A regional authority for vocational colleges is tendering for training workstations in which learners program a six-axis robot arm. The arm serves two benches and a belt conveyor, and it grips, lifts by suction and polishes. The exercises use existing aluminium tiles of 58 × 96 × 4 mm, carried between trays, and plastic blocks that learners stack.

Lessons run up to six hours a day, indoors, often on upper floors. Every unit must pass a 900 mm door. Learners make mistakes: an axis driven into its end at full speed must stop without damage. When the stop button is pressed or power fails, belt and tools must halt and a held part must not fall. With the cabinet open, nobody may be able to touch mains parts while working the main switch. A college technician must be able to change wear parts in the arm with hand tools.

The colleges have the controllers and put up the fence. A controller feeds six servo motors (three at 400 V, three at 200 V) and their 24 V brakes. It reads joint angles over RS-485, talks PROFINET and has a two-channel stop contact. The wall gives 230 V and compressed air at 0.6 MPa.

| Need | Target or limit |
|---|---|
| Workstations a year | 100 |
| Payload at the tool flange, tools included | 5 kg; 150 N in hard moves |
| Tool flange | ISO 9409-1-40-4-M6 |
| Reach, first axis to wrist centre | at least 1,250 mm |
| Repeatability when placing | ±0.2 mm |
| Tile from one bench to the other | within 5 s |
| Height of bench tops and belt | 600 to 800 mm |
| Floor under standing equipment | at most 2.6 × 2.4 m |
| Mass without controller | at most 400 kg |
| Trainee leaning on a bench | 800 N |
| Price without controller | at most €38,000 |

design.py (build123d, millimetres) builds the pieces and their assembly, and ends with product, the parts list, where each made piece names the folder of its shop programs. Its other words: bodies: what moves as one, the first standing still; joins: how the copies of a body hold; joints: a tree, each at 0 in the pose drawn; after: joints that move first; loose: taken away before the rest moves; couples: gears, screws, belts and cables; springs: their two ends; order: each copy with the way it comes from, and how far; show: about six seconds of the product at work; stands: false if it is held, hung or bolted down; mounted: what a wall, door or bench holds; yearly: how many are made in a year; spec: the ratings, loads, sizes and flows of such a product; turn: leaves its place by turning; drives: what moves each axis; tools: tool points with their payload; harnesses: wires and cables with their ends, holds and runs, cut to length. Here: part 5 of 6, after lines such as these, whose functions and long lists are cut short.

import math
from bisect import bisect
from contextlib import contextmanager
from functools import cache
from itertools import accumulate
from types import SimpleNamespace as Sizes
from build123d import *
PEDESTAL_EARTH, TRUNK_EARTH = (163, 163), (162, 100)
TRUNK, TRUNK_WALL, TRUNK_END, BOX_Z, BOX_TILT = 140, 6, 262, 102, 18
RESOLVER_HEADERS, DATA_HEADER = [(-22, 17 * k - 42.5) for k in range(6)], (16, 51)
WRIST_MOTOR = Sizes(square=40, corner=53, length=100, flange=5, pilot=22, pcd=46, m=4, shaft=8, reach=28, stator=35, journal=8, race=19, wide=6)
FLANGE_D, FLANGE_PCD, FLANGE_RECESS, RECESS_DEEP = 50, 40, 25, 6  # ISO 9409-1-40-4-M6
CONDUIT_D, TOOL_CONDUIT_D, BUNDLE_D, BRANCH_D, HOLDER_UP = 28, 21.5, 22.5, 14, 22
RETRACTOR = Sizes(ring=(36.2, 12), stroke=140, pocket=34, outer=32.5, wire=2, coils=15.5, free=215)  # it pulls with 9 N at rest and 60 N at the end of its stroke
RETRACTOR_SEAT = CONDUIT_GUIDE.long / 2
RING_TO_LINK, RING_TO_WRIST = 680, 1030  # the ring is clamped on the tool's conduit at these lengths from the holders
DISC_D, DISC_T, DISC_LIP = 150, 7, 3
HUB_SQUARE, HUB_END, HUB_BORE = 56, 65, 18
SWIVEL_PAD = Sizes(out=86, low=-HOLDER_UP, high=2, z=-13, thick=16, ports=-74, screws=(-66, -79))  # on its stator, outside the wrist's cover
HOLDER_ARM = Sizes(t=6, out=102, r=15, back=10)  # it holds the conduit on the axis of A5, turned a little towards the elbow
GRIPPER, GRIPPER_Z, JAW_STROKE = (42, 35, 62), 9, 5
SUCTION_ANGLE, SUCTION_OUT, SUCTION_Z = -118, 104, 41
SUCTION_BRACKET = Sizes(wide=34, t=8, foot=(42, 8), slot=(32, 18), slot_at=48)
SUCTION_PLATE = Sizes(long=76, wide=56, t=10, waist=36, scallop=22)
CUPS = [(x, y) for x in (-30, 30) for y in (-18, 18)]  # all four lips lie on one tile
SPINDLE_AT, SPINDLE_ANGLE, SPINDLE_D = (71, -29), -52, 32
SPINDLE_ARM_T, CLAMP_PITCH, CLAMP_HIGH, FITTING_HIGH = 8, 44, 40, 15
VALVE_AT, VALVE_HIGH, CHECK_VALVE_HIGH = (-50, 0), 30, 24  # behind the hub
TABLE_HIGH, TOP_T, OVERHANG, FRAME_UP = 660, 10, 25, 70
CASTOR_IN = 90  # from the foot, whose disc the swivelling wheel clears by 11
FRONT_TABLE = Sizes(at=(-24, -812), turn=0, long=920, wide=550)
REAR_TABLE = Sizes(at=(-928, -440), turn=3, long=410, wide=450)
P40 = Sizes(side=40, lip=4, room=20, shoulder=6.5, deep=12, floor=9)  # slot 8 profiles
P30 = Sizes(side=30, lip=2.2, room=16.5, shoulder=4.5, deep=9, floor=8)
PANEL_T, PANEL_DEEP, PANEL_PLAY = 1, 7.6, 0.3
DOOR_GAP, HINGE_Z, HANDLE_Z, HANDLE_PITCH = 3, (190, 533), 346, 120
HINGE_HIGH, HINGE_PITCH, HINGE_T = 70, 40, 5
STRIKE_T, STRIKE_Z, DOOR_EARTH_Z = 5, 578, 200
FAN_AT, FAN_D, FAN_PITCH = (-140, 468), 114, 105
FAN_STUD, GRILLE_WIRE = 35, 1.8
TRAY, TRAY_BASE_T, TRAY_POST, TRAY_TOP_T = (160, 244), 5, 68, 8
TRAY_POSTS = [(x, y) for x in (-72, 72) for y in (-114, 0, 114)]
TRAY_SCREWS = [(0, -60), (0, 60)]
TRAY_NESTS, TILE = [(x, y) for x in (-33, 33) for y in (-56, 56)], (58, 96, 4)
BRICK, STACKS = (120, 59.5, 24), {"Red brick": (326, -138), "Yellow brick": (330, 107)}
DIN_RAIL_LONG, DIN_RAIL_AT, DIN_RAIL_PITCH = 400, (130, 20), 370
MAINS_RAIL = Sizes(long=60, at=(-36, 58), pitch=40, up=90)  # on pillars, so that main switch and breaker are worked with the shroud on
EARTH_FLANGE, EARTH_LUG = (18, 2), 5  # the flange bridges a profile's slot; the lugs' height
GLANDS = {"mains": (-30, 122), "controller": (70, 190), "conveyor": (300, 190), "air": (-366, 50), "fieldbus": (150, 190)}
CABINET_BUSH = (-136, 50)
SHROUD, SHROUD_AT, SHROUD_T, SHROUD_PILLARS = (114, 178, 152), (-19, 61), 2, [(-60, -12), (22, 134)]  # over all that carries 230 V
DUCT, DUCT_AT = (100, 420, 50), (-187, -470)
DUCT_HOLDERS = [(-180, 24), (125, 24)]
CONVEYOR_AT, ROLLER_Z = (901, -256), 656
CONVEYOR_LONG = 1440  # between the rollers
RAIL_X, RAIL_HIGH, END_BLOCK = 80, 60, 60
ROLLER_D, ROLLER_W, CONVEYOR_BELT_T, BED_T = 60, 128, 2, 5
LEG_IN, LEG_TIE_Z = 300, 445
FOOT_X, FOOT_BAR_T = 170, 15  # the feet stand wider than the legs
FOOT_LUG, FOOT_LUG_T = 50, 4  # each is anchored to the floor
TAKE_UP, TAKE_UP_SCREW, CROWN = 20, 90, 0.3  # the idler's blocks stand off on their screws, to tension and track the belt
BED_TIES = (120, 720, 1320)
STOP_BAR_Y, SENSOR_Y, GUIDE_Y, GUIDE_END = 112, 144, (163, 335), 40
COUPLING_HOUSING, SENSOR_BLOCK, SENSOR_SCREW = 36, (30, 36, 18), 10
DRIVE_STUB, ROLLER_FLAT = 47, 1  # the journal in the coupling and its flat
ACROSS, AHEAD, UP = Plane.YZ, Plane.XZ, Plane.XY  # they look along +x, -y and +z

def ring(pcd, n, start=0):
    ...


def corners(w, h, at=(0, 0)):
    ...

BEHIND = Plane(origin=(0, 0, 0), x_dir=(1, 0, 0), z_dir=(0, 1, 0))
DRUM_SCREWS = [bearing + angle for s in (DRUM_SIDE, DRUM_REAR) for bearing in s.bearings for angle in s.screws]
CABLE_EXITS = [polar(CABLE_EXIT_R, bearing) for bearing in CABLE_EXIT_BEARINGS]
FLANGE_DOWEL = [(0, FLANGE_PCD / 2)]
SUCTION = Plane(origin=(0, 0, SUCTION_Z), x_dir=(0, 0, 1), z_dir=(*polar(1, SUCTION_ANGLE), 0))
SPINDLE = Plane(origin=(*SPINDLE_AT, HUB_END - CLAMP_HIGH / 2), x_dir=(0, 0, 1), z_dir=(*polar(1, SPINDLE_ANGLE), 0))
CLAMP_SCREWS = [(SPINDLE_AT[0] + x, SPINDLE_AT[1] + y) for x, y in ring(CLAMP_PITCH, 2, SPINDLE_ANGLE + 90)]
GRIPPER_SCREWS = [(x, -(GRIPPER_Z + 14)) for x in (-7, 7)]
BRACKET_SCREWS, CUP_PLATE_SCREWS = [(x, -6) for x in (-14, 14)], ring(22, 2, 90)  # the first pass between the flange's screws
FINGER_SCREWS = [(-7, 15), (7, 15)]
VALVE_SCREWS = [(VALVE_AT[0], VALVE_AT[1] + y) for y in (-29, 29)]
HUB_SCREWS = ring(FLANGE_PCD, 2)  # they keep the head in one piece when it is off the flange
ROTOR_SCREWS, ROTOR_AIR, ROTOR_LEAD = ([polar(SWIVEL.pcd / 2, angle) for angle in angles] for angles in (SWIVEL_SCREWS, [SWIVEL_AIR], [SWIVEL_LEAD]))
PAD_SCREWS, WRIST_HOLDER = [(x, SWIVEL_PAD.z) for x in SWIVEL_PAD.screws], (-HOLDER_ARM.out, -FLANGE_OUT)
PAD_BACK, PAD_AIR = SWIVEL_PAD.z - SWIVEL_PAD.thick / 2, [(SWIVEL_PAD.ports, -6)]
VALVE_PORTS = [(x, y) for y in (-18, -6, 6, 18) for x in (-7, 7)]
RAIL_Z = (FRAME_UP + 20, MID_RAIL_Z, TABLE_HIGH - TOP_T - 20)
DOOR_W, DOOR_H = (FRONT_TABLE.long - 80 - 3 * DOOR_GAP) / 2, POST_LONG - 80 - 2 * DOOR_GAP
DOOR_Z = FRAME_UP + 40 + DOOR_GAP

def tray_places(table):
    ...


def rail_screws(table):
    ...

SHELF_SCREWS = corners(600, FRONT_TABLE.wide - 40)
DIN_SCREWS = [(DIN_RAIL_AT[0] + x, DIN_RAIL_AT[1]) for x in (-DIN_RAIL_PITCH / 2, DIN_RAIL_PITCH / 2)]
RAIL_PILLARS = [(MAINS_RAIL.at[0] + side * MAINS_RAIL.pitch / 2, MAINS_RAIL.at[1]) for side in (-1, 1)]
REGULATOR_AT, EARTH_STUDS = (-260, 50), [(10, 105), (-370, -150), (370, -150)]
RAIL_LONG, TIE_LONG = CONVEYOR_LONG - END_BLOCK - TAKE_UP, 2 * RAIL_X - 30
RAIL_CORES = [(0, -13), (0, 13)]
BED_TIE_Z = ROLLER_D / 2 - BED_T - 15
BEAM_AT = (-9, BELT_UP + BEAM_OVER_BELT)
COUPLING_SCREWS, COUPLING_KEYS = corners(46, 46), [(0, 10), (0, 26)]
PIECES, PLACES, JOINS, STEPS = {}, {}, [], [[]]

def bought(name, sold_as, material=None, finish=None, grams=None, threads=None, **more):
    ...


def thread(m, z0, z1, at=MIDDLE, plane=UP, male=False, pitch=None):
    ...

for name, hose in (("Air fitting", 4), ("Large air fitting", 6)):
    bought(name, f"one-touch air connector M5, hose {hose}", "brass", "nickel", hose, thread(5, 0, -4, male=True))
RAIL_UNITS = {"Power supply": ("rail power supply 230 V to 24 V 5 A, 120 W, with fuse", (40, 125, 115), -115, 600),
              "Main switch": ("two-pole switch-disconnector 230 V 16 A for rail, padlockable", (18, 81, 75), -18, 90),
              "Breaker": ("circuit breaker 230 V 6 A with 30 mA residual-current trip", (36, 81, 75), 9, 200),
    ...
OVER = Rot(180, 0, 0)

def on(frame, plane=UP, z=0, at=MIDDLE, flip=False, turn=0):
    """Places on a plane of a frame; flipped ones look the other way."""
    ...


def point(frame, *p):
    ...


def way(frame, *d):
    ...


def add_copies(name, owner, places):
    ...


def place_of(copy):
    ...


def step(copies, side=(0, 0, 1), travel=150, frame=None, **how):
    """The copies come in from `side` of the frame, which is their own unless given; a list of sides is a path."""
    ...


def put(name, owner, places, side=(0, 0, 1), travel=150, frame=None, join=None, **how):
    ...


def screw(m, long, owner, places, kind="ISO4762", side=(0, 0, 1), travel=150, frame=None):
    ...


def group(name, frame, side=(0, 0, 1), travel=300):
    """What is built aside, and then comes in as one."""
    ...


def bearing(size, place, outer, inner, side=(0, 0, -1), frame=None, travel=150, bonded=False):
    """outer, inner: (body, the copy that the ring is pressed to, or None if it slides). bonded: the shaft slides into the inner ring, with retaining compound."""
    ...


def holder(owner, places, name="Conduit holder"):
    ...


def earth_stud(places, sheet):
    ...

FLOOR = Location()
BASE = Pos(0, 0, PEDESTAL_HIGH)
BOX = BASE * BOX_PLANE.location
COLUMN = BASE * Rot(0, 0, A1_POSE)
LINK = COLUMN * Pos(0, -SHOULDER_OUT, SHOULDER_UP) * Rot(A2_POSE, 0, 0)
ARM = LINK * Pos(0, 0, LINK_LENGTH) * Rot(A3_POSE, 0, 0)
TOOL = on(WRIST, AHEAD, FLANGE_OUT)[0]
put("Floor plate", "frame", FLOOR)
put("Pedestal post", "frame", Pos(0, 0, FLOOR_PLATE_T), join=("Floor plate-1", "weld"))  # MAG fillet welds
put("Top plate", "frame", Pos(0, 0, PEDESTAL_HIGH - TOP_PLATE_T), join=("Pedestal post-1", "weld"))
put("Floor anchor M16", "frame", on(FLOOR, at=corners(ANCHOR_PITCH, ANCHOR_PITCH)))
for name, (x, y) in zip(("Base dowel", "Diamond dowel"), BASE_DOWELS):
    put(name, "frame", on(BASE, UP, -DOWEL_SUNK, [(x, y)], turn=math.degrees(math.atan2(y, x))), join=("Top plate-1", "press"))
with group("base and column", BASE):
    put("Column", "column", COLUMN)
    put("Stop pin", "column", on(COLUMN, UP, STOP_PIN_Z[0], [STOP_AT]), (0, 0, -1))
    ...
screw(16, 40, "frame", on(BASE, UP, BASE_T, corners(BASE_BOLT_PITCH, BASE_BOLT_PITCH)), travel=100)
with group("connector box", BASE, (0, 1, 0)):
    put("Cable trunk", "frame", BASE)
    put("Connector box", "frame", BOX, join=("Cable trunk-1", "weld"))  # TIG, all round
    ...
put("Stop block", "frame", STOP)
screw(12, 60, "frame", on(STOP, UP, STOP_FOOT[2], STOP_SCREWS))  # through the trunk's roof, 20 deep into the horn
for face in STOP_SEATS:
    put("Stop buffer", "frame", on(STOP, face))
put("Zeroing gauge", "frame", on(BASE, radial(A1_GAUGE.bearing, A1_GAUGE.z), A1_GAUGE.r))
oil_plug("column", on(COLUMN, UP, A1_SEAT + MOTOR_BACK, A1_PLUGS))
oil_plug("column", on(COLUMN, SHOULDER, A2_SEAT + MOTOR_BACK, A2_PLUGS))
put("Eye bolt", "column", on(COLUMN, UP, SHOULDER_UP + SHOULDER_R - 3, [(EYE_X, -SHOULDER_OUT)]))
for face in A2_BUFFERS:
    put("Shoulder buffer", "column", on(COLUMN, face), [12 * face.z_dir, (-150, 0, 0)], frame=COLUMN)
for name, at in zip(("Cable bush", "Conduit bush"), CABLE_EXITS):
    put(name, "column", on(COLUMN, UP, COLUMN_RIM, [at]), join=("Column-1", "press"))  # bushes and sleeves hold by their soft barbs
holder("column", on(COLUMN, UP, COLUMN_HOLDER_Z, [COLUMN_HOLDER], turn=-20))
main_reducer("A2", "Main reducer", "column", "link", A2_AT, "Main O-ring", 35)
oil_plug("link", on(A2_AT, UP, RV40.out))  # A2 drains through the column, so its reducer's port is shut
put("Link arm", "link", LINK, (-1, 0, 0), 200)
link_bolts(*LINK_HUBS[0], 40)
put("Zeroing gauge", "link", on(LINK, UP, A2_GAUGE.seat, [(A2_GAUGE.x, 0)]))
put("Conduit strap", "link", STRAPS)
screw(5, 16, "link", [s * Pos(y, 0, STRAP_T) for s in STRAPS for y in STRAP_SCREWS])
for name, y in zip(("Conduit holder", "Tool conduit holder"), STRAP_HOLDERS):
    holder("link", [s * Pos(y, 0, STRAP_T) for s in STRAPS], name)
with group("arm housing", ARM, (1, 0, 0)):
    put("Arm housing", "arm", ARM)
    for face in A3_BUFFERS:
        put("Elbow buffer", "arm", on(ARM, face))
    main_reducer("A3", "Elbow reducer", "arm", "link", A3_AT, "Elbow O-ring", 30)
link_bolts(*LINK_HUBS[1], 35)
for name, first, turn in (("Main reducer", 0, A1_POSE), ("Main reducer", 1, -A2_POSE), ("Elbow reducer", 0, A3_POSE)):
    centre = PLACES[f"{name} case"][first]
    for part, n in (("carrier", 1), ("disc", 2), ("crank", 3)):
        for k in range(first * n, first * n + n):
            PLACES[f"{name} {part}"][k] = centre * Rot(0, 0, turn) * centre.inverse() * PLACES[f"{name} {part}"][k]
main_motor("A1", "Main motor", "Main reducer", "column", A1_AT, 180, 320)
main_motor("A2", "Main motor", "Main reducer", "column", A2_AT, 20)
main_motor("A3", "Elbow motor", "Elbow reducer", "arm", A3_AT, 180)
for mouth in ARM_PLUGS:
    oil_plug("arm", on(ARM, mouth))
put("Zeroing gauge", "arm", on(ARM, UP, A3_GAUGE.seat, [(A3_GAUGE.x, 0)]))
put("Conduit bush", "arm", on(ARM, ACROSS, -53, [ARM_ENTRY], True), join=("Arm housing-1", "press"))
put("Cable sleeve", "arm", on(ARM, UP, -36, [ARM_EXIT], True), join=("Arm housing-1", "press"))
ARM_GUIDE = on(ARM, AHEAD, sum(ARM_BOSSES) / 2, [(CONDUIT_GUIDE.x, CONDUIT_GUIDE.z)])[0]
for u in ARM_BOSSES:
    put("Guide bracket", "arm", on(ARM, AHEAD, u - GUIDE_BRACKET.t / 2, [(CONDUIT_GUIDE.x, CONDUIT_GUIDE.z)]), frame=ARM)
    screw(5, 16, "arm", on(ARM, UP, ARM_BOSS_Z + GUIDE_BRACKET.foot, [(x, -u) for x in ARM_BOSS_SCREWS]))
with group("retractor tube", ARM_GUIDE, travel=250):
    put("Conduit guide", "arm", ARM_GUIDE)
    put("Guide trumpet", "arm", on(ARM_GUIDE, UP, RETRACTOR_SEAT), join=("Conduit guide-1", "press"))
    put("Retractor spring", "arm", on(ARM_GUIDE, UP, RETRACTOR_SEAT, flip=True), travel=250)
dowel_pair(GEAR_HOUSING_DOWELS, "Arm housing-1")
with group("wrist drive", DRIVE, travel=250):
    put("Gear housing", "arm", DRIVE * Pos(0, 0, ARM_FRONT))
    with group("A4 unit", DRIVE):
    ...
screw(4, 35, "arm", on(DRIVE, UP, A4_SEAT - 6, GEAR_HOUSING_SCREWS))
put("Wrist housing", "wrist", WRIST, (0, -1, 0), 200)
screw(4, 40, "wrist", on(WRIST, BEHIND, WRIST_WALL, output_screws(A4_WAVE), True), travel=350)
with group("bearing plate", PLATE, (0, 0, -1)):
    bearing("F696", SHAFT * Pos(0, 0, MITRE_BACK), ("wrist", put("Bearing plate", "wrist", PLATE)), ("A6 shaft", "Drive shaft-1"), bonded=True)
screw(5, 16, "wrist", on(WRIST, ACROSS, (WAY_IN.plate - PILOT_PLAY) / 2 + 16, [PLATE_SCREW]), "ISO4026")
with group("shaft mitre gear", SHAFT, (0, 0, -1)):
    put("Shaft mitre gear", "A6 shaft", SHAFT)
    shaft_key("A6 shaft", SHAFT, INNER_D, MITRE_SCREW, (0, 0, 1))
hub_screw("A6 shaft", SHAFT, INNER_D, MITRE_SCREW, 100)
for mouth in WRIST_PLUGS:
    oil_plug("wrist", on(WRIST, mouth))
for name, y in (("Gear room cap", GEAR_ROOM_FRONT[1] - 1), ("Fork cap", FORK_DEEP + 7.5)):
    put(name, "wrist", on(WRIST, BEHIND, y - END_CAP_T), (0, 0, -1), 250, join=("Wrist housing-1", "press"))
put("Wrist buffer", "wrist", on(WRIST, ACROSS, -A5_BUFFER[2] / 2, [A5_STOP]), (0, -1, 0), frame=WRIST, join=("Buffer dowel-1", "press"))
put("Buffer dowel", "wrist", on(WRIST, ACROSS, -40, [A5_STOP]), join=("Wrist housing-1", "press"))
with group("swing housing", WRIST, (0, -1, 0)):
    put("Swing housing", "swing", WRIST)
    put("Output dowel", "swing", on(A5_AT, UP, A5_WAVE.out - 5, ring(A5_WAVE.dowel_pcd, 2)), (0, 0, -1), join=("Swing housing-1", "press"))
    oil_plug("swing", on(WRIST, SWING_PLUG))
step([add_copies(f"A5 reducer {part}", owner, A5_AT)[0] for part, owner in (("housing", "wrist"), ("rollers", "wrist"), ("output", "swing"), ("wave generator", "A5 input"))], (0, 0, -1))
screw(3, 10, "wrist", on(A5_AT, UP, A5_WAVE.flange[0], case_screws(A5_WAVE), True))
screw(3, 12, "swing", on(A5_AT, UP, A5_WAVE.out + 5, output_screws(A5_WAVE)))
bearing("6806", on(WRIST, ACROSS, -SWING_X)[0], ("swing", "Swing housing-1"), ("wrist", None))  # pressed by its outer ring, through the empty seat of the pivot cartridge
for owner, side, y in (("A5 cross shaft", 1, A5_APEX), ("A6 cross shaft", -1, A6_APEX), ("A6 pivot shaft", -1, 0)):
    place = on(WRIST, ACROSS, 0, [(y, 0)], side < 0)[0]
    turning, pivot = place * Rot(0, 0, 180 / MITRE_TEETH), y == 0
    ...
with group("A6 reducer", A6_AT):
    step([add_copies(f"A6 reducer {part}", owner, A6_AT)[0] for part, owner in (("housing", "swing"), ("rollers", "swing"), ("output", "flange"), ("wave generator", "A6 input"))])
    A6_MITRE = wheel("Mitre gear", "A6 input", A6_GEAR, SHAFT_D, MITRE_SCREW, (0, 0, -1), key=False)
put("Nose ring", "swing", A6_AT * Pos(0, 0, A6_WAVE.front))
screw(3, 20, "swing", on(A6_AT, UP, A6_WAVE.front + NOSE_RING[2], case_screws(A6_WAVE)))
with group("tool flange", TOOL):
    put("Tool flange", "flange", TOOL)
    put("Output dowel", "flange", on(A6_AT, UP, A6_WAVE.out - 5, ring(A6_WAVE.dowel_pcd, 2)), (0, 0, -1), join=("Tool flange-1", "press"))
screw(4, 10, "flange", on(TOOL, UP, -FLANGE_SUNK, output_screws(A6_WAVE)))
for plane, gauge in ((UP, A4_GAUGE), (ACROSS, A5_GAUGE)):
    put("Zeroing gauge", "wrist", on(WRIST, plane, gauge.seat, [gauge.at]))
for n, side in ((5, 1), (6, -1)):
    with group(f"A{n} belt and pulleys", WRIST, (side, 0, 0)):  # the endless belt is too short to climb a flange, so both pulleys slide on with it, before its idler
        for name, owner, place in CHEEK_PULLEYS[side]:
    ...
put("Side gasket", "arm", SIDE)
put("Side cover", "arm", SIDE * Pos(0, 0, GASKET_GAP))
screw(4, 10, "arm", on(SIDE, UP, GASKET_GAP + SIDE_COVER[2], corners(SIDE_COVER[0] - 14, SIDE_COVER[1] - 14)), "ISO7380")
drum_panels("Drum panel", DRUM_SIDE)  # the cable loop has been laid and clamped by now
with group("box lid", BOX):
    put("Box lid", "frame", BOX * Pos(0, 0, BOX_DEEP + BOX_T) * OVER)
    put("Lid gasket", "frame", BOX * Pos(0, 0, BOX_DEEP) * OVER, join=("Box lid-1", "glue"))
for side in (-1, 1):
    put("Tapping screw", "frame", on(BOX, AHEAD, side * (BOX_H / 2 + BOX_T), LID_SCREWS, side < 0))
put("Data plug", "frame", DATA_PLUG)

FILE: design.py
# ---------------------------------------------------------------- tool head
with group("tool head", TOOL):
    put("Tool disc", "flange", TOOL)
    step(add_copies("Feed-through rotor", "flange", TOOL) + add_copies("Feed-through stator", "feed-through", TOOL), (0, 0, -1))
    screw(4, 10, "flange", on(TOOL, UP, DISC_T - 5, ROTOR_SCREWS))
    VALVES = on(TOOL, UP, DISC_T, [VALVE_AT])[0]
    put("Valve island", "flange", VALVES)
    screw(4, 12, "flange", on(TOOL, UP, DISC_T + 5, VALVE_SCREWS))
    put("Air fitting", "flange", on(VALVES, UP, VALVE_HIGH, VALVE_PORTS[:6]))
    put("Check valve", "flange", on(VALVES, UP, VALVE_HIGH, VALVE_PORTS[6:7]))
    put("Large air fitting", "flange", on(VALVES, UP, VALVE_HIGH, VALVE_PORTS[7:]))
    put("Large air fitting", "flange", on(TOOL, UP, -DISC_LIP, ROTOR_AIR))
    put("Large air fitting", "feed-through", on(TOOL, UP, PAD_BACK, PAD_AIR, True))
    put("Holder arm", "feed-through", on(TOOL, AHEAD, HOLDER_UP))
    screw(4, 16, "feed-through", on(TOOL, AHEAD, HOLDER_UP + HOLDER_ARM.t, PAD_SCREWS))
    holder("feed-through", on(TOOL, AHEAD, HOLDER_UP, [WRIST_HOLDER], True, 90 - HOLDER_ARM.back), "Tool conduit holder")
    put("Tool hub", "flange", TOOL)
    screw(4, 12, "flange", on(TOOL, UP, 3, HUB_SCREWS, True), "ISO7380")
    for z, flip in ((DISC_T + 8, True), (HUB_END - 12, False)):  # spigots locate disc and spindle arm, and these pins clock them
        put("Tool diamond pin", "flange", on(TOOL, UP, z, FLANGE_DOWEL, flip, 90), join=("Tool hub-1", "press"))
    put("Spindle arm", "flange", TOOL * Pos(0, 0, HUB_END))
    screw(4, 16, "flange", on(TOOL, UP, HUB_END + SPINDLE_ARM_T, HUB_SCREWS))
    GRIP = TOOL * Pos(0, (HUB_SQUARE + GRIPPER[1]) / 2, GRIPPER_Z)
    JAWS = {"left jaw": GRIP * Pos(0, 0, GRIPPER[2]), "right jaw": GRIP * Pos(0, 0, GRIPPER[2]) * Rot(0, 0, 180)}
    step(add_copies("Gripper body", "flange", GRIP) + [add_copies("Gripper jaw", owner, place)[0] for owner, place in JAWS.items()], (0, 1, 0))
    screw(4, 35, "flange", on(TOOL, BEHIND, HUB_SQUARE / 2 + GRIPPER[1] - 6, GRIPPER_SCREWS))
    put("Air fitting", "flange", on(GRIP, ACROSS, -GRIPPER[0] / 2, [(0, 26), (0, 42)], True))
    for owner, place in JAWS.items():
        put("Finger", owner, place)
        screw(4, 12, owner, on(place, ACROSS, 19, FINGER_SCREWS))
    CUP_PLATE = on(TOOL, SUCTION, SUCTION_OUT)[0]
    put("Suction bracket", "flange", on(TOOL, SUCTION, HUB_SQUARE / 2))
    screw(6, 16, "flange", on(TOOL, SUCTION, HUB_SQUARE / 2 + SUCTION_BRACKET.foot[1], BRACKET_SCREWS))
    with group("suction plate", CUP_PLATE):
        put("Suction plate", "flange", CUP_PLATE)
        put("Suction cup", "flange", on(CUP_PLATE, UP, SUCTION_PLATE.t, CUPS))
        put("Air fitting", "flange", on(CUP_PLATE, at=CUPS, flip=True))
    screw(4, 16, "flange", on(CUP_PLATE, UP, SUCTION_PLATE.t, CUP_PLATE_SCREWS))
    SPINDLE_PLACE = TOOL * SPINDLE.location
    SADDLE = on(TOOL, UP, HUB_END - CLAMP_HIGH / 2, [SPINDLE_AT], turn=SPINDLE_ANGLE + 90)[0]
    with group("spindle", SPINDLE_PLACE):
        step(add_copies("Air spindle", "flange", SPINDLE_PLACE) + add_copies("Spindle arbor", "spindle", SPINDLE_PLACE))
        put("Large air fitting", "flange", on(SPINDLE_PLACE, UP, -32, flip=True))
        put("Spindle clamp", "flange", SADDLE, (0, 0, -1), frame=SPINDLE_PLACE, join=("Air spindle-1", "clamp"))
        put("Backing pad", "spindle", SPINDLE_PLACE)
        screw(6, 16, "spindle", SPINDLE_PLACE * Pos(0, 0, 100))
        put("Polishing disc", "spindle", SPINDLE_PLACE, join=("Backing pad-1", "glue"))
    screw(6, 40, "flange", on(TOOL, UP, HUB_END + SPINDLE_ARM_T, CLAMP_SCREWS))
screw(6, 80, "flange", on(TOOL, UP, HUB_END + SPINDLE_ARM_T, ring(FLANGE_PCD, 4, 45)))


# ---------------------------------------------------------------- tables: a screw in each end of a rail hooks into the post's slot
def rail(name, owner, place, long, p=P40, side=(0, 0, 1), travel=150, frame=None, nuts=()):
    """`place` is the rail's middle; nuts: (piece, place) of the slot nuts that are slid in first."""
    with group(f"{name} {len(PLACES.get(name, [])) + 1} with screws", frame or place, side, travel):
        copy = put(name, owner, place * Pos(0, 0, -long / 2))
        for nut, at in nuts:
            put(nut, owner, at, (0, 0, 1 if (place.inverse() * at).position.Z > 0 else -1), long, place)
        for end in (-1, 1):
            screw(8, 20, owner, on(place, UP, end * (long / 2 + p.lip), flip=end < 0), "ISO7380")
    return copy


def panel(name, owner, frame, plane, z, at, side, travel=700):
    """In the slots whose middle lies z along the plane; its smooth side looks outward."""
    return put(name, owner, on(frame, plane, z + math.copysign(PANEL_DEEP / 2, z), [at], z > 0), side, travel, frame)


def frame_earth(frame, side):
    """In the inner slot of a bottom rail."""
    return on(frame, ACROSS, side * (FRONT_TABLE.long / 2 - 40), [(-60, RAIL_Z[0])], side > 0, 90)[0]


def table(t, front):
    frame, x, y = Pos(*t.at) * Rot(0, 0, t.turn), t.long / 2 - 20, t.wide / 2 - 20
    low, mid, high = RAIL_Z
    kind = (lambda name: name.capitalize()) if front else (lambda name: "Rear " + name)
    top_nuts = lambda k, at: [("Slot nut", p) for p in on(frame, UP, high + 20 - P40.lip, [p for p in rail_screws(t) if p[k] == at], turn=90 * k)]
    for side in (-1, 1):
        castors = on(frame, UP, FRAME_UP, [(side * x, end * (y - CASTOR_IN)) for end in (-1, 1)])
        nuts = [("Castor nut", c * Pos(0, 0, P40.lip) * OVER) for c in castors]
        if front:
            nuts.insert(0, ("Slot nut", frame_earth(frame, side) * Pos(0, 0, -P40.lip)))
        with group(f"{kind('side')} {side + 1}", frame, travel=700):
            for z, above in ((low, "low panel"), (mid, "fan panel" if front and side > 0 else "side panel"), (high, None)):
                rail(kind("side rail"), "frame", on(frame, AHEAD, 0, [(side * x, z)])[0], t.wide - 80, frame=frame, nuts={low: nuts, mid: [], high: top_nuts(0, side * x)}[z])
                if above:
                    panel(kind(above), "frame", frame, ACROSS, side * x, (0, (z + RAIL_Z[RAIL_Z.index(z) + 1]) / 2), (0, 0, 1))
                if above == "fan panel":
                    put("Fan stud", "frame", on(frame, ACROSS, x + PANEL_DEEP / 2, corners(FAN_PITCH, FAN_PITCH, FAN_AT), True), (0, 0, -1), join=("Fan panel-1", "press"))
            put("Table post", "frame", on(frame, UP, FRAME_UP, [(side * x, -y), (side * x, y)]), travel=700)
            feet = [p for end in (-1, 1) for p in on(frame, at=[(side * x, end * y)], turn=90 * end)]
            put("Levelling foot" if front else "Anchor foot", "frame", feet, (0, 0, -1))  # the rear table is too light to stand loose; its lugs point out from under it
            for castor, turn in zip(castors, (0, 180)):  # they swivel and roll once the feet are wound up
                step(add_copies("Castor", "frame", castor * Rot(0, 0, turn)) + add_copies("Castor wheel", "frame", castor * Rot(0, 0, turn)), (0, 0, -1))
    for side in (-1, 1):
        under = [("Slot nut", p) for p in on(frame, UP, FRAME_UP + P40.lip, [p for p in SHELF_SCREWS if p[1] * side > 0], True, 90) if front]
        rail(kind("long rail"), "frame", on(frame, ACROSS, 0, [(side * y, low)])[0], t.long - 80, travel=700, frame=frame, nuts=under)
        if side > 0 or not front:
            panel("Back panel" if front else "Rear wide panel", "frame", frame, AHEAD, -side * y, (0, (low + high) / 2), (0, 0, 1))
        catch = [("Slot nut", on(frame, UP, high - 20 + P40.lip, [(0, -y)], True, 90)[0])] * (front and side < 0)
        rail(kind("long rail"), "frame", on(frame, ACROSS, 0, [(side * y, high)])[0], t.long - 80, frame=frame, nuts=catch + top_nuts(1, side * y))
    return frame


def table_top(t, frame, name):
    top = put(name, "frame", frame * Pos(0, 0, TABLE_HIGH - TOP_T))
    screw(8, 25, "frame", on(frame, UP, TABLE_HIGH, corners(t.long - 40, t.wide - 40)), "ISO10642")
    if t is FRONT_TABLE:
        screw(5, 20, "frame", on(frame, UP, TABLE_HIGH, rail_screws(t)), "ISO10642")
    for place in tray_places(t):
        tray, deck = frame * Pos(0, 0, TABLE_HIGH) * place, TRAY_BASE_T + TRAY_POST
        with group(f"tray {len(PLACES.get('Tray base', [])) + 1}", tray, travel=100):
            put("Tray base", "frame", tray)
            put("Tray post", "frame", on(tray, UP, TRAY_BASE_T, TRAY_POSTS))
            screw(5, 12, "frame", on(tray, at=TRAY_POSTS, flip=True), "ISO10642")
        screw(5, 12, "frame", on(tray, UP, TRAY_BASE_T, TRAY_SCREWS), "ISO7380", travel=100)
        nest = put("Tray top", "frame", tray * Pos(0, 0, deck), travel=50)
        screw(5, 16, "frame", on(tray, UP, deck + TRAY_TOP_T, TRAY_POSTS), "ISO10642", travel=50)
        if t is REAR_TABLE:
            put("Tile", "frame", on(tray, UP, deck + TRAY_TOP_T - 3, TRAY_NESTS), join=(nest, "rests"))
    return top


DUCT_PLACE = Pos(*DUCT_AT)
DUCT_CLIPS = on(DUCT_PLACE, ACROSS, DUCT[0] / 2 - 1, DUCT_HOLDERS, True, 90)
with group("floor duct", DUCT_PLACE, (-1, 0, 0)):
    put("Floor duct", "frame", DUCT_PLACE)
    put("Tool conduit holder", "frame", DUCT_CLIPS, frame=FLOOR)
    screw(5, 10, "frame", [c * Pos(0, 0, 3.5) for c in DUCT_CLIPS], "ISO7380", [(-55, 0, 0), (0, 0, 60)], frame=FLOOR)
    put("Nut M5", "frame", [c * Pos(0, 0, -1) * OVER for c in DUCT_CLIPS])
FRONT = table(FRONT_TABLE, True)
FRONT_Y = FRONT_TABLE.wide / 2
put("Cabinet floor", "frame", FRONT * Pos(0, 0, FRAME_UP - 3), (0, -1, 0), 700)
screw(5, 12, "frame", on(FRONT, UP, FRAME_UP - 3, SHELF_SCREWS, True), "ISO7380", travel=40)
DIN = on(FRONT, UP, FRAME_UP, [DIN_RAIL_AT])[0]
put("DIN rail", "frame", DIN, travel=650)
screw(5, 10, "frame", on(FRONT, UP, FRAME_UP + 1, DIN_SCREWS), "ISO7380", travel=650)
put("Nut M5", "frame", on(FRONT, UP, FRAME_UP - 3, DIN_SCREWS, True), travel=40)
SWITCHES = on(FRONT, UP, FRAME_UP + MAINS_RAIL.up, [MAINS_RAIL.at])[0]
put("Rail pillar", "frame", on(FRONT, UP, FRAME_UP, RAIL_PILLARS), travel=650)
put("Nut M5", "frame", on(FRONT, UP, FRAME_UP - 3, RAIL_PILLARS, True), travel=40)
put("Mains rail", "frame", SWITCHES, travel=550)
screw(5, 10, "frame", on(SWITCHES, UP, 1, ring(MAINS_RAIL.pitch, 2)), "ISO7380", travel=550)
for name, (_, _, x, _) in RAIL_UNITS.items():
    top_hat = "Mains rail-1" if name in ("Main switch", "Breaker") else "DIN rail-1"
    put(name, "frame", place_of(top_hat) * Pos(x, 0), travel=650, join=(top_hat, "snap"))
put("Cable gland", "frame", on(FRONT, UP, FRAME_UP, list(GLANDS.values())), travel=650)
put("Gland nut", "frame", on(FRONT, UP, FRAME_UP - 3, list(GLANDS.values()), True), travel=40)
put("Conduit bush", "frame", on(FRONT, UP, FRAME_UP, [CABINET_BUSH]), travel=650, join=("Cabinet floor-1", "press"))
earth_stud(on(FRONT, UP, FRAME_UP, EARTH_STUDS), 3)
for side in (-1, 1):
    put("Earth stud", "frame", frame_earth(FRONT, side), travel=60)
REGULATOR = on(FRONT, UP, FRAME_UP, [REGULATOR_AT])[0]
put("Air regulator", "frame", REGULATOR, travel=650)
screw(5, 12, "frame", on(REGULATOR, UP, 3, ring(60, 2)), "ISO7380", travel=650)
put("Nut M5", "frame", on(REGULATOR, UP, -3, ring(60, 2), True), travel=40)
put("Dump valve", "frame", REGULATOR, [(15, 0, 0), (0, 0, 650)])
FAN, FAN_WAY = on(FRONT, ACROSS, FRONT_TABLE.long / 2 - 20 + PANEL_DEEP / 2 - PANEL_T - GRILLE_WIRE, [FAN_AT], True)[0], [(-60, 0, 0), (0, 0, 300)]
put("Fan grille", "frame", FAN * OVER, FAN_WAY, frame=FRONT)  # behind the panel; its rings lie flush in the opening
step(add_copies("Fan frame", "frame", FAN) + add_copies("Fan rotor", "fan", FAN), FAN_WAY, frame=FRONT)
put("Fan grille", "frame", FAN * Pos(0, 0, 25), FAN_WAY, frame=FRONT)
put("Nut M4", "frame", on(FAN, UP, 25 + GRILLE_WIRE, corners(FAN_PITCH, FAN_PITCH)), FAN_WAY, frame=FRONT)
CATCH = on(FRONT, UP, RAIL_Z[2] - 20, [(0, 20 - FRONT_Y)], True, 180)[0]
put("Door catch", "frame", CATCH, (0, -1, 0))
screw(5, 12, "frame", CATCH * Pos(0, 0, 2.85), "ISO10642", travel=60)
put("Shroud pillar", "frame", on(FRONT, UP, FRAME_UP, SHROUD_PILLARS), travel=650)
put("Nut M5", "frame", on(FRONT, UP, FRAME_UP - 3, SHROUD_PILLARS, True), travel=40)
put("Mains shroud", "frame", on(FRONT, UP, FRAME_UP + SHROUD[2], [SHROUD_AT], True), (0, 0, -1), 650)
screw(5, 10, "frame", on(FRONT, UP, FRAME_UP + SHROUD[2], SHROUD_PILLARS), "ISO7380", travel=500)
DOORS = {"left door": -1, "right door": 1}
HINGE_X = FRONT_TABLE.long / 2 - 40 - DOOR_GAP / 2
for owner, side in DOORS.items():
    middle, plane = side * (DOOR_W + DOOR_GAP) / 2, FRONT_Y - 15
    hinges = on(FRONT, AHEAD, FRONT_Y, [(side * HINGE_X, z) for z in HINGE_Z], turn=90 - 90 * side)
    handle = on(FRONT, AHEAD, FRONT_Y, [(side * (15 + DOOR_GAP / 2), HANDLE_Z)])[0]
    post_out, door_out = 20 + DOOR_GAP / 2, -15 - DOOR_GAP / 2
    put("Twin slot nut", "frame", [h * Pos(post_out, 0, -P40.lip) for h in hinges], travel=600, frame=FRONT)
    with group(owner, FRONT, (0, -1, 0)):
        rail("Door rail", owner, on(FRONT, ACROSS, middle, [(-plane, DOOR_Z + 15)])[0], DOOR_W - 60, P30, frame=FRONT)
        panel("Door panel", owner, FRONT, AHEAD, plane, (middle, DOOR_Z + DOOR_H / 2), (0, 0, 1))
        rail("Door rail", owner, on(FRONT, ACROSS, middle, [(-plane, DOOR_Z + DOOR_H - 15)])[0], DOOR_W - 60, P30, frame=FRONT)
        put("Door stile", owner, on(FRONT, UP, DOOR_Z, [(middle + end * (DOOR_W / 2 - 15), -plane) for end in (-1, 1)]), travel=600)
        strike, earth = (on(FRONT, AHEAD, FRONT_Y - 30, [(side * x, z)], True, 180)[0] for x, z in ((15 + DOOR_GAP / 2, STRIKE_Z), (HINGE_X + door_out, DOOR_EARTH_Z)))
        put("Slot nut", owner, [p * Pos(0, 0, -P30.lip) for p in (strike, earth)], travel=600, frame=FRONT)
        put("Door strike", owner, strike)
        screw(5, 12, owner, strike * Pos(0, 0, STRIKE_T), "ISO10642")
        put("Earth stud", owner, earth)
        put("Twin slot nut", owner, [h * Pos(door_out, 0, -P30.lip) for h in hinges], travel=600, frame=FRONT)
        put("Slot nut", owner, on(handle, UP, -P30.lip, ring(HANDLE_PITCH, 2, 90)), travel=600, frame=FRONT)
        put("Handle", owner, handle)
        screw(5, 12, owner, on(handle, UP, 5, ring(HANDLE_PITCH, 2, 90)))
    for at in hinges:
        step(add_copies("Hinge post leaf", "frame", at) + add_copies("Hinge door leaf", owner, at))
    for carrier, out, long in (("frame", post_out, 16), (owner, door_out, 12)):
        screw(5, long, carrier, [h * Pos(out, y, HINGE_T) for h in hinges for y in (-HINGE_PITCH / 2, HINGE_PITCH / 2)], "ISO10642")
TOP = table_top(FRONT_TABLE, FRONT, "Table top")
for name, at in STACKS.items():
    below = [TOP]
    for layer in range(3):
        bricks = add_copies(name, "frame", on(on(FRONT, UP, TABLE_HIGH + layer * BRICK[2], [at], turn=90 * layer)[0], at=ring(BRICK[0] - BRICK[1], 2, 90)))
        step(bricks, travel=50)
        JOINS += [[brick, under, "rests"] for brick in bricks for under in below]
        below = bricks
table_top(REAR_TABLE, table(REAR_TABLE, False), "Rear table top")
put("Earth stud", "frame", on(BASE, ACROSS, TRUNK / 2, [TRUNK_EARTH]))
put("Earth stud", "frame", on(BASE, at=[PEDESTAL_EARTH]))

# ---------------------------------------------------------------- conveyor
BELT = Pos(*CONVEYOR_AT, ROLLER_Z)
LEG_LONG, LEGS_Y = ROLLER_Z - RAIL_HIGH / 2 - FRAME_UP - FOOT_BAR_T, (-LEG_IN, LEG_IN - CONVEYOR_LONG)
BRACE_LONG, LONG_GUIDE = CONVEYOR_LONG - 2 * LEG_IN - 30, RAIL_LONG - GUIDE_Y[1]
LEGS = [(side * RAIL_X, y) for side in (-1, 1) for y in LEGS_Y]

FEET = [BELT * Pos(side * FOOT_X, y, -ROLLER_Z) * Rot(0, 0, 90 - 90 * side) for side in (-1, 1) for y in LEGS_Y]
GUIDES = (("Short guide", GUIDE_Y[0], GUIDE_Y[1] - GUIDE_Y[0]), ("Long guide", GUIDE_Y[1] + 1, LONG_GUIDE))
with group("conveyor", BELT, (1, 0, 0)):
    put("Foot bar", "frame", on(BELT, UP, FRAME_UP - ROLLER_Z, [(0, y) for y in LEGS_Y]))
    put("Conveyor leg", "frame", on(BELT, UP, FRAME_UP + FOOT_BAR_T - ROLLER_Z, LEGS))
    screw(8, 30, "frame", on(BELT, UP, FRAME_UP - ROLLER_Z, LEGS, True))
    put("Anchor foot", "frame", FEET, (0, 0, -1))
    for y in LEGS_Y:
        rail("Conveyor tie", "frame", on(BELT, ACROSS, 0, [(y, LEG_TIE_Z - ROLLER_Z)])[0], TIE_LONG, P30, travel=300, frame=BELT)
    for side in (-1, 1):
        rail("Conveyor brace", "frame", on(BELT, AHEAD, CONVEYOR_LONG / 2, [(side * RAIL_X, LEG_TIE_Z - ROLLER_Z)])[0], BRACE_LONG, P30, travel=300, frame=BELT)
    screw(8, 20, "frame", on(BELT, UP, P30.lip - RAIL_HIGH / 2, LEGS), "ISO7380")
    put("Conveyor rail", "frame", on(BELT, AHEAD, END_BLOCK / 2, [(-RAIL_X, 0), (RAIL_X, 0)]), travel=1400)
    for y in BED_TIES:
        with group(f"bed tie {y}", BELT):
            put("Conveyor tie", "frame", on(BELT, ACROSS, -TIE_LONG / 2, [(-y, BED_TIE_Z)]))
            put("Twin slot nut", "frame", on(BELT, UP, BED_TIE_Z + 15 - P30.lip, [(0, -y)], turn=90), (0, 1, 0))
    for side in (-1, 1):
        screw(8, 50, "frame", on(BELT, ACROSS, side * (RAIL_X + 15), [(-y, BED_TIE_Z) for y in BED_TIES], side < 0), "ISO7380")
    put("Slider bed", "frame", BELT * Pos(0, 0, ROLLER_D / 2 - BED_T))
    screw(5, 12, "frame", on(BELT, UP, ROLLER_D / 2, [(x, -y) for y in BED_TIES for x in (-20, 20)]), "ISO10642")
    GUIDE_SCREWS = [start + y for _, start, long in GUIDES for y in (GUIDE_END, long - GUIDE_END)]
    put("Slot nut", "frame", on(BELT, UP, RAIL_HIGH / 2 - P30.lip, [(x, -y) for x in (-RAIL_X, RAIL_X) for y in (STOP_BAR_Y, SENSOR_Y - SENSOR_SCREW, *GUIDE_SCREWS)]), (0, -1, 0), 1400)
    for name, owner, y, end in (("Drive roller", "drive roller", 0, 1), ("Idler roller", "idler roller", -CONVEYOR_LONG, -1)):
        with group(owner, BELT, (0, end, 0)):
            roller = put(name, owner, on(BELT, ACROSS, 0, [(y, 0)]))
            for side in (-1, 1):
                block = on(BELT, ACROSS, side * (RAIL_X - 15), [(y, 0)], side < 0, 90 - 90 * end)[0]
                with group(f"{owner} block {side + 1}", block):
                    bearing("6001", block, ("frame", put("End block", "frame", block)), (owner, roller))
        cores = [(x, z) for x in (-RAIL_X, RAIL_X) for _, z in RAIL_CORES]
        if end < 0:  # one nut pushes the block against the screw's head, the other locks the screw in the rail
            for gap, flip in ((0, False), (TAKE_UP, True)):
                for at in cores:
                    put("Nut M6", "frame", on(BELT, AHEAD, END_BLOCK / 2 + RAIL_LONG + gap, [at], flip), (at[0] / RAIL_X, 0, 0), frame=BELT)
        screw(6, TAKE_UP_SCREW if end < 0 else TAKE_UP_SCREW - TAKE_UP, "frame", on(BELT, AHEAD, -y - end * 23, cores, end > 0))
    bought(f"Cap screw M6x{TAKE_UP_SCREW}", f"socket head screw, fully threaded, M6 x {TAKE_UP_SCREW}", "steel", "zinc steel", 18, thread(6, 0, -TAKE_UP_SCREW, male=True))
    for side in (-1, 1):
        guard = on(BELT, ACROSS, side * (RAIL_X + 16), [(TAKE_UP - CONVEYOR_LONG, 0)], side > 0, -90)[0]
        put("Nip guard", "frame", guard, (0, 0, -1))
        screw(4, 10, "frame", on(guard * Pos(0, -TAKE_UP), at=COUPLING_SCREWS, flip=True), "ISO7380")
    put("Conveyor belt", "frame", on(BELT, ACROSS, turn=180), in_place="wound")  # led round the rollers and spliced there
    HOUSING = on(BELT, ACROSS, RAIL_X + 15)[0]
    GEAR_MOTOR = HOUSING * Pos(0, 0, COUPLING_HOUSING)
    put("Coupling", "drive roller", HOUSING)
    put("Coupling housing", "frame", HOUSING)
    step([add_copies(name, "frame", GEAR_MOTOR)[0] for name in ("Gear head", "Conveyor motor", "Motor end cap")] + add_copies("Gear shaft", "drive roller", GEAR_MOTOR))
    screw(5, 8, "drive roller", on(HOUSING, AHEAD, 14 - ROLLER_FLAT, COUPLING_KEYS), "ISO4026", travel=60)
    screw(4, 50, "frame", on(GEAR_MOTOR, UP, 8, COUPLING_SCREWS), travel=200)
    put("Stop bar", "frame", BELT * Pos(0, -STOP_BAR_Y, RAIL_HIGH / 2))
    screw(5, 16, "frame", on(BELT, UP, RAIL_HIGH / 2 + 9, [(x, -STOP_BAR_Y) for x in (-RAIL_X, RAIL_X)]))
    for side in (-1, 1):
        for name, start, long in GUIDES:
            put(name, "frame", on(BELT, UP, RAIL_HIGH / 2, [(side * RAIL_X, -start - long / 2)], turn=90 - 90 * side))
        screw(5, 12, "frame", on(BELT, UP, RAIL_HIGH / 2 + 5, [(side * RAIL_X, -y) for y in GUIDE_SCREWS]), "ISO10642")
        block = BELT * Pos(side * RAIL_X, -SENSOR_Y, RAIL_HIGH / 2)
        put("Sensor block", "frame", block)
        screw(5, 25, "frame", block * Pos(0, SENSOR_SCREW, SENSOR_BLOCK[2]))
        put("Light sensor", "frame", on(block, ACROSS, side * SENSOR_BLOCK[0] / 2, [BEAM_AT], side < 0), travel=60)
put("Floor anchor M10", "frame", [foot * Pos(FOOT_LUG, 0) for foot in PLACES["Anchor foot"]])  # of rear table and conveyor
put("Duct lid", "frame", DUCT_PLACE * Pos(0, 0, DUCT[2]) * OVER, [(0, 130, 0), (0, 0, 100)], frame=FLOOR)
for side in (-1, 1):
    put("Tapping screw", "frame", on(DUCT_PLACE, ACROSS, side * (DUCT[0] / 2 + 1), [(y, DUCT[2] - 9) for y in (-90, 90)], side < 0), travel=30)

# ---------------------------------------------------------------- the tool's conduit is threaded through rear trumpet and tube; its ring is clamped on, and the trumpet shuts it in
BEFORE_CONDUIT = STEPS[0][-1]["put"][-1]
put("Retractor ring", "retractor", on(ARM_GUIDE, UP, -RETRACTOR_SEAT), (0, 0, -1), 15)
put("Guide trumpet", "arm", on(ARM_GUIDE, UP, -RETRACTOR_SEAT, flip=True), [(0, 0, -13), (0, 40, -40)], frame=ARM_GUIDE, join=("Conduit guide-1", "press"))  # down the conduit, which is lifted over the A3 gauge


# ================================================================ wiring
# The robot's controller stands in a cabinet of its own; its cables end at the power socket and the data plug.
#   servo amplifiers (controller), 400 V 4.4 A for A1 and A2, 400 V 2.4 A for A3, 200 V 1.2 A for A4 to A6: power socket, one screened cable to each motor
#   24 V brake output (controller), 0.6 A for each large and 0.3 A for each small brake: two cores of the same cable
#   24 V 0.5 A (controller): data cable to the resolver board, which reads each resolver through a screened cable
#   screens: those of the motor cables go to earth at the power socket and at each motor, those of the resolver cables at the board, whose ground is screwed to the box
#   230 V 6 A mains: main switch, breaker, then the 24 V 5 A power supply; their terminals lie under a screwed shroud in the front table, and toggles and test button stand out of its roof
#   earth: cabinet floor, frame, doors and pedestal each have a stud
#   24 V rail, each way fused: PLC with the sensors 1.25 A, fan 1 A, light sender 1 A, stop relay 4 A
#   behind the stop relay, in 0.75 mm2: the conveyor's stepper driver, the dump valve, and a 1 A fuse for the PLC's outputs and the 0.14 mm2 cores that they feed
#   stop button (on the controller's pendant): cuts the servo amplifiers there, and drops the stop relay through the controller cable, which halts belt and spindle and vents the supply hose
#   at a stop or power cut the load stays held: the gripper's valve is bistable, a check valve keeps its air and its spring outlasts that; the ejector's check valve keeps the vacuum
#   PROFINET: through the fieldbus cable the robot's program sets the PLC's outputs and reads its inputs
#   PLC inputs: light barrier, gripper and vacuum switches; PLC outputs: valves through the dress pack and the feed-through's slip ring, and step and direction
#   air, 0.5 MPa: regulator, dump valve, dress pack, rotary feed-through, check valve, valve island, then gripper, suction cups and spindle; BLOW lets air in between the ejector's check valve and the cups
DATA_NETS = ("+24V", "GND", "DATA_A", "DATA_B")
CORES = ("white", "brown", "green", "yellow", "grey", "pink", "blue", "red", "black", "violet")
UPWARD, DOWNWARD, ALONG_X, ALONG_Y = (0, 0, 1), (0, 0, -1), (1, 0, 0), (0, 1, 0)


def resolver_nets(n):
    """Two resolvers share an exciter; the last is the screen."""
    pair = (n + 1) // 2
    return f"EXC{pair}_P", f"EXC{pair}_N", f"SIN{n}", "VMID", f"COS{n}", "VMID", "GND"


def terminal(copy, by, at, out=UPWARD, row=ALONG_X, frame=None, **more):
    frame = frame or place_of(more.get("drawn", copy))
    return {"on": copy, "by": by, "at": point(frame, *at), "out": way(frame, *out), "row": way(frame, *row), **more}


def loose(frame, at, along, **more):
    return {"at": point(frame, *at), "along": way(frame, *along), **more}


def held(copy, z=0):
    on_foot = "holder" in copy
    return loose(place_of(copy), (0, 0, HOLDER_UP if on_foot else z), ALONG_Y if on_foot else UPWARD, by=copy)


def outside(at, out):
    return {"by": "open", "at": at, "out": out}


def led(frame, *points):
    return [point(frame, *p) for p in points]


def covered(cover, *via):
    return {"via": list(via), "cover": cover}


def cable(kind, d, start, end, nets, amps=0.1, colours=CORES, pins=None):
    amps = amps if isinstance(amps, tuple) else [amps] * len(nets)
    return {"kind": kind, "d": d, "from": start, "to": end, "cores": [[net, str(pins[k] if pins else k + 1), str(k + 1), colours[k], amps[k]] for k, net in enumerate(nets)]}


def hose(d, start, end):
    return {"kind": {4: "PU hose 4x2.5 black", 6: "PU hose 6x4 black", 8: "PU hose 8x6"}[d], "d": d, "from": start, "to": end}


def fitting(copy, high=FITTING_HIGH):
    return terminal(copy, "fitting", (0, 0, high))


def lug(n, out, frame=FLOOR):
    """A ring terminal on an earth stud."""
    return {**terminal(f"Earth stud-{n}", "ring M5", (0, 0, EARTH_LUG), row=UPWARD), "out": way(frame, *out)}


def power_nets(n):
    return f"U{n}", f"V{n}", f"W{n}", "PE", f"BRAKE{n}", "BRAKE_0V", "PE"


def power_cable(n):
    size, d, amps, brake = (0.75, 7.2, 4.4 if n < 3 else 2.4, 0.6) if n < 4 else (0.25, 5, 1.2, 0.3)
    return cable(f"6x{size} screened robot cable 600 V", d, "socket", f"power {n}", power_nets(n), (amps, amps, amps, 0, brake, brake, 0),
                 ("black", "brown", "grey", "green-yellow", "red", "blue", "screen"), [*range(6 * n - 5, 6 * n + 1), 36 + n])


AXES = range(1, 7)
MOTOR_REAR = -WRIST_MOTOR.length - 3
ANGLED = {("power", 4): {"exit": way(ARM, 0.8, 0, 0.6)}}
CONDUIT, TOOL_CONDUIT = "conduit 21", "conduit 16"
SOCKET_POLES, SCREEN_CLAMPS = [(6 * x - 33, 8 * y) for x in range(12) for y in (-1, 0, 1)], [(12 * x - 30, 14) for x in range(6)]
ARM_HARNESS = {
    "name": "Arm cable set", "after": "Housing diamond pin-1",
    "ends": {
        "socket": terminal("Power socket-1", "ferrule", (0, 0, -8), DOWNWARD, pins={str(k): point(POWER_SOCKET, *at, -8) for k, at in enumerate(SOCKET_POLES + SCREEN_CLAMPS, 1)}),
        **{f"board {n}": {"board": "Resolver board-1", "ref": f"J{n}", "keyed": "axis number on a sleeve"} for n in AXES},
        **{f"{kind} {n}": terminal(case, "M17 7", (0, 0, 54), drawn=f"Motor plug-{k}", keyed="coded inserts", fitted_in_place=True)
           for n, case in enumerate(("Main motor case-1", "Main motor case-2", "Elbow motor case-1"), 1) for kind, k in (("resolver", 2 * n - 1), ("power", 2 * n))},
        **{f"{kind} {n}": terminal(f"Wrist motor case-{n - 3}", by, (0, y, MOTOR_REAR), DOWNWARD, keyed="axis number on a sleeve", **ANGLED.get((kind, n), {}))
           for n in (4, 5, 6) for kind, by, y in (("resolver", "JST GH 7", 7), ("power", "Micro-Fit 2x4", -6))},
    },
    "holds": {"trunk": held("Bundle holder-2"), "drum": held("Bundle holder-1"), "motors": held("Cable bush-1"), "rim": held("Conduit bush-1"), "column": held("Conduit holder-1"),
              "link low": held("Conduit holder-2"), "link high": held("Conduit holder-3"), "arm": held("Conduit bush-2")},
    "runs": [
        ["socket", 160, "trunk"],
        *[[f"board {n}", 167 + 8 * n, *led(BOX, (-5, y, 52), (-35, 0.7 * y - 10, 5)), "trunk"] for n, (_, y) in zip(AXES, RESOLVER_HEADERS)],
        covered("braid", "trunk", 760, *led(BASE, (52, 130, 52), (105, 45, 42), (105, -50, 48), (55, -103, 115), (100, -55, 180), (117, 15, 188)), "drum"),
        ["drum", 104, "motors"],
        ["motors", 290, *led(COLUMN, (70, 116, 320), (135, 105, 365), (125, 85, 420)), "resolver 1"],
        ["motors", 265, *led(COLUMN, (72, 120, 305), (135, 120, 335), (125, 92, 385)), "power 1"],
        ["motors", 325, *led(COLUMN, (66, 100, 315), (122, 50, 315), (150, -30, 318)), "resolver 2"],
        ["motors", 310, *led(COLUMN, (64, 96, 315), (105, 45, 318), (125, -30, 318)), "power 2"],
        covered("braid", "drum", 160, *led(COLUMN, (54, 107, 190), (14, 120, 210)), "rim"),
        covered(CONDUIT, "rim", 275, *led(COLUMN, (-22, 116, 325), (-75, 80, 325), (-108, 30, 282)), "column",
                510, *led(COLUMN, (-172, -130, 285), (-210, -240, 400), (-210, -215, 560)), "link low", 60, "link high",
                530, *led(LINK, (-210, 0, 420), (-210, -85, 520), (-170, -110, 630)), "arm"),
        *[["arm", long, end] for end, long in {"resolver 4": 92, "power 4": 90, "resolver 5": 122, "power 5": 108, "resolver 6": 112, "power 6": 105}.items()],
        ["arm", 365, *led(ARM, (10, -100, 10), (18, -114, -42), (55, -160, -95), (120, -130, -88)), "resolver 3"],
        ["arm", 400, *led(ARM, (14, -98, 14), (23, -109, -42), (35, -160, -100), (85, -135, -92)), "power 3"],
    ],
    "cables": [*map(power_cable, AXES), *[cable("6x0.14 screened twisted pair robot cable", 4.2, f"board {n}", f"resolver {n}", resolver_nets(n), 0.02, (*CORES[:6], "screen")) for n in AXES]],
}
DATA_LEAD = {
    "name": "Data lead", "after": "Wrist cover-2",
    "ends": {"board": {"board": "Resolver board-1", "ref": "J7"}, "socket": terminal("Data socket-1", "solder", (0, 0, -8), DOWNWARD, pitch=3)},
    "runs": [covered("twisted", "board", 60, "socket")],
    "wires": [[net, f"board.{k}", f"socket.{k}", f"AWG24 {colour}", 0.5] for k, (net, colour) in enumerate(zip(DATA_NETS, ("red", "blue", "white", "green")), 1)],
}
BOX_EARTH_WIRE = {
    "name": "Box earth", "after": "Wrist cover-2", "ends": {"socket": terminal("Power socket-1", "ferrule", (39, -12, -8), DOWNWARD), "stud": lug(1, (-1, 0, 0), BOX)},
    "runs": [["socket", 80, "stud"]], "wires": [["PE", "socket.1", "stud.1", "1.5 mm2 green-yellow"]],
}
PEDESTAL_BOND = {
    "name": "Pedestal earth", "ends": {"trunk": lug(9, (0, 0.3, -1)), "plate": lug(10, (-1, 0.3, 0))},
    "runs": [["trunk", 135, "plate"]], "wires": [["PE", "trunk.1", "plate.1", "4 mm2 green-yellow"]],
}
DATA_CABLE = {
    "name": "Data cable",
    "ends": {"plug": terminal("Data socket-1", "M23 12", (62, 0, 23), ALONG_X, ALONG_Y, drawn="Data plug-1"), "controller": outside((-150, 420, 4), (1, 0, 0))},
    "runs": [["plug", 780, (-60, 400, 540), (-90, 400, 200), "controller"]],
    "cables": [cable("4x0.34 screened twisted pair cable", 7, "plug", "controller", DATA_NETS, 0.5)],
}


def rail_terminal(name, side, x=0, pitch=4):
    """On the step of a unit on the top-hat rail: side 1 is the rear one."""
    _, h, high = RAIL_UNITS[name][1]
    return terminal(f"{name}-1", "ferrule", (x, side * (h / 2 - 8), high - 16), pitch=pitch)


def mains_terminal(name, side):
    """In an end face of the main switch or the breaker, under the shroud's roof."""
    w, h, _ = RAIL_UNITS[name][1]
    return terminal(f"{name}-1", "ferrule", (0, side * h / 2, 25), (0, side, 0), pitch=w / 2)


TOOL_NETS = ("+24V", "0V", "GRIP", "RELEASE", "SUCK", "BLOW", "SPIN", "OPEN", "SHUT", "VACUUM")  # the island passes on the gripper's two switches
ELBOW_BOW = led(ARM, (-228, 74, -170), (-260, 127, -60), (-237, 155, 45), (-167, 126, 108), (-106, 40, 112))
THROUGH_GUIDE = led(ARM_GUIDE, *[(0, 0, z) for z in range(-60, 121, 60)])
WRIST_BOW = led(ARM, (-92, -290, 95), (-110, -312, 35), (-160, -295, -35), (-240, -275, -90), (-315, -320, -110), (-305, -420, -80), (-240, -515, -25), (-170, -595, 28))
DRESS_PACK = {
    "name": "Dress pack", "after": BEFORE_CONDUIT,
    "ends": {"plc": rail_terminal("PLC", -1, -32), "dump": terminal("Dump valve-1", "fitting", (61, 0, 89), ALONG_X, ALONG_Y), "air": fitting("Large air fitting-3"),
             "slip ring": terminal("Feed-through stator-1", "M12 12", (SWIVEL_PAD.ports, SWIVEL_PAD.high, SWIVEL_PAD.z), ALONG_Y, exit=way(TOOL, 0, 0, -1))},
    "holds": {**{name: held(f"Tool conduit holder-{n}") for n, name in enumerate(("link low", "link high", "wrist", "duct in", "duct out"), 1)},
              "ring": {**held("Retractor ring-1", RETRACTOR.ring[1] / 2), "after": "Retractor ring-1"}},
    "runs": [
        ["plc", 570, *led(FRONT, (70, -60, 190), (-70, -70, 170), (-125, 25, 140), (-132, 50, 70)), "duct in"], ["dump", 260, *led(FRONT, (-155, 50, 140), (-140, 50, 70)), "duct in"],
        covered(TOOL_CONDUIT, "duct in", 305, "duct out", 1580, (-235, -180, 200), (-265, -160, 520), (-250, -165, 800), "link low", 60, "link high"),
        # The bow beside the forearm winds round it with A4 and follows A5; the retractor feeds it from the bow at the elbow, which also takes up A3
        covered(TOOL_CONDUIT, "link high", RING_TO_LINK, *ELBOW_BOW, "ring", RING_TO_WRIST, *THROUGH_GUIDE, *WRIST_BOW, "wrist"),
        ["wrist", 82, "slip ring"],
        ["wrist", 61, "air"],
    ],
    "cables": [cable("10x0.14 robot cable", 5.6, "plc", "slip ring", TOOL_NETS), hose(6, "dump", "air")],
}
ISLAND_LEAD = {
    "name": "Valve island lead",
    "ends": {"slip ring": terminal("Feed-through rotor-1", "lead", (*ROTOR_LEAD[0], -DISC_LIP)),
             "valves": terminal("Valve island-1", "M12 12", (-15, 12, 17), (-1, 0, 0), UPWARD, exit=way(TOOL, 0, -1, 0), fitted_in_place=True)},
    "runs": [["slip ring", 145, *led(TOOL, (-34, -47, 20), (-58, -60, 26), (-82, -46, 24)), "valves"]], "cables": [cable("10x0.14 robot cable", 5.6, "slip ring", "valves", TOOL_NETS)],
}
TOOL_HOSES = [{"name": name, "ends": {"valve": fitting(start), "tool": fitting(end)}, "runs": [["valve", long, *led(TOOL, *via), "tool"]], "cables": [hose(d, "valve", "tool")]}
              for name, d, start, end, long, via in (
                  ("Cup hose 1", 4, "Air fitting-1", "Air fitting-10", 165, [(-52, -30, 72), (-44, -42, 50), (-46, -44, 24)]),
                  ("Cup hose 2", 4, "Air fitting-2", "Air fitting-9", 175, [(-30, -35, 75), (15, -45, 60)]),
                  ("Cup hose 3", 4, "Air fitting-3", "Air fitting-12", 80, []),
                  ("Cup hose 4", 4, "Air fitting-4", "Air fitting-11", 160, [(-35, -20, 95), (0, -40, 95)]),
                  ("Opening hose", 4, "Air fitting-5", "Air fitting-7", 120, [(-72, 25, 72), (-70, 43, 42)]),
                  ("Closing hose", 4, "Air fitting-6", "Air fitting-8", 105, [(-52, 22, 85), (-62, 43, 62)]))]
ISLAND_HOSE = {
    "name": "Valve island hose", "ends": {"swivel": fitting("Large air fitting-2"), "valves": fitting("Check valve-1", CHECK_VALVE_HIGH)},
    "runs": [["swivel", 210, *led(TOOL, (10, -48, 60), (-12, -30, 104), (-45, 5, 102)), "valves"]], "cables": [hose(6, "swivel", "valves")],
}
SPINDLE_HOSE = {
    "name": "Spindle hose", "ends": {"valve": fitting("Large air fitting-1"), "tool": fitting("Large air fitting-4")},
    "holds": {"gripper": loose(GRIP, (0, GRIPPER[1] / 2 + 3.2, 36), ALONG_X, by="tape", on="Gripper body-1")},
    "runs": [["valve", 160, *led(TOOL, (-56, 36, 72), (-45, 66, 55)), "gripper", 91, *led(TOOL, (30, 58, 45), (28, 30, 45)), "tool"]], "cables": [hose(6, "valve", "tool")],
}
SWITCH_LEAD = {
    "name": "Gripper switch lead",
    "ends": {"island": terminal("Valve island-1", "spring", (-6, 24.5, 17), ALONG_Y, pitch=2.5), "gripper": terminal("Gripper body-1", "lead", (-GRIPPER[0] / 2, 13, 9), (-1, 0, 0), UPWARD)},
    "runs": [covered("sleeve", "island", 55, "gripper")],
    "wires": [[net, f"island.{k}", f"gripper.{k}", f"AWG26 {colour}", 0.02] for k, (net, colour) in enumerate((("+24V", "brown"), ("0V", "blue"), ("OPEN", "black"), ("SHUT", "white")), 1)],
}

AIR_SUPPLY = {
    "name": "Air supply",
    "ends": {"shop": outside((-390, -560, 4), (0, -1, 0)), "regulator": terminal("Air regulator-1", "fitting", (-21, 0, 89), (-1, 0, 0), ALONG_Y)},
    "holds": {"gland": held("Cable gland-4", 8)}, "runs": [["shop", 245, "gland", 135, "regulator"]], "cables": [hose(8, "shop", "regulator")],
}


def link_wires(name, start, end, long, wires):
    return {"name": name, "after": "Door catch-1", "ends": {"a": start, "b": end}, "runs": [covered("sleeve", "a", long, "b")],
            "wires": [[net, f"a.{k}", f"b.{k}", size, amps] for k, (net, size, amps) in enumerate(wires, 1)]}


def dc(amps, plus="+24V"):
    return [(plus, "0.75 mm2 red", amps), ("0V", "0.75 mm2 blue", amps)]


MAINS = {
    "name": "Mains", "after": "Door catch-1",
    "ends": {"wall": outside((265, -400, 4), (-1, -1, 0)), "strip": {"by": "strip", **loose(place_of("Cable gland-1"), (0, 0, 45), UPWARD)}, "switch": mains_terminal("Main switch", 1),
             "earth": lug(2, (-1, 0, 0)), "supply": rail_terminal("Power supply", 1, 12)},
    "holds": {"gland": held("Cable gland-1", 8)},
    "runs": [["wall", 465, "gland", 37, "strip"], covered("sleeve", "strip", 95, "switch"), ["strip", 115, "earth"], ["earth", 155, "supply"]],
    "cables": [cable("3x1 mains cable", 8, "wall", "strip", ("L", "N", "PE"), 1, ("brown", "blue", "green-yellow"))],
    "wires": [["L", "strip.1", "switch.1", "1 mm2 brown", 1], ["N", "strip.2", "switch.2", "1 mm2 blue", 1], ["PE", "strip.3", "earth.1", "1 mm2 green-yellow"],
              ["PE", "earth.1", "supply.1", "1 mm2 green-yellow"]],
}
CABINET = [
    link_wires("Breaker feed", mains_terminal("Main switch", -1), mains_terminal("Breaker", -1), 55, [("L1", "1 mm2 brown", 1), ("N1", "1 mm2 blue", 1)]),
    link_wires("Supply feed", mains_terminal("Breaker", 1), rail_terminal("Power supply", 1, -6, 8), 90, [("L2", "1 mm2 brown", 1), ("N2", "1 mm2 blue", 1)]),
    link_wires("24 V rail", rail_terminal("Power supply", -1), rail_terminal("Terminal strip", -1, -18), 280, dc(5)),
    link_wires("PLC feed", rail_terminal("Terminal strip", 1, -18), rail_terminal("PLC", 1, -44), 165, dc(0.8)),
    link_wires("Relay feed", rail_terminal("Terminal strip", -1), rail_terminal("Stop relay", -1, 2), 230, dc(3.4)),
    link_wires("Driver feed", rail_terminal("Stop relay", -1, 15), rail_terminal("Stepper driver", -1, 10), 280, dc(2.8, "+24V_SAFE")),
    link_wires("Output fuse feed", rail_terminal("Stop relay", 1, 4), rail_terminal("Output fuse", 1), 340, dc(0.3, "+24V_SAFE")),
    link_wires("Output feed", rail_terminal("Output fuse", -1), rail_terminal("PLC", 1, -8), 260, dc(0.3, "+24V_OUT")),
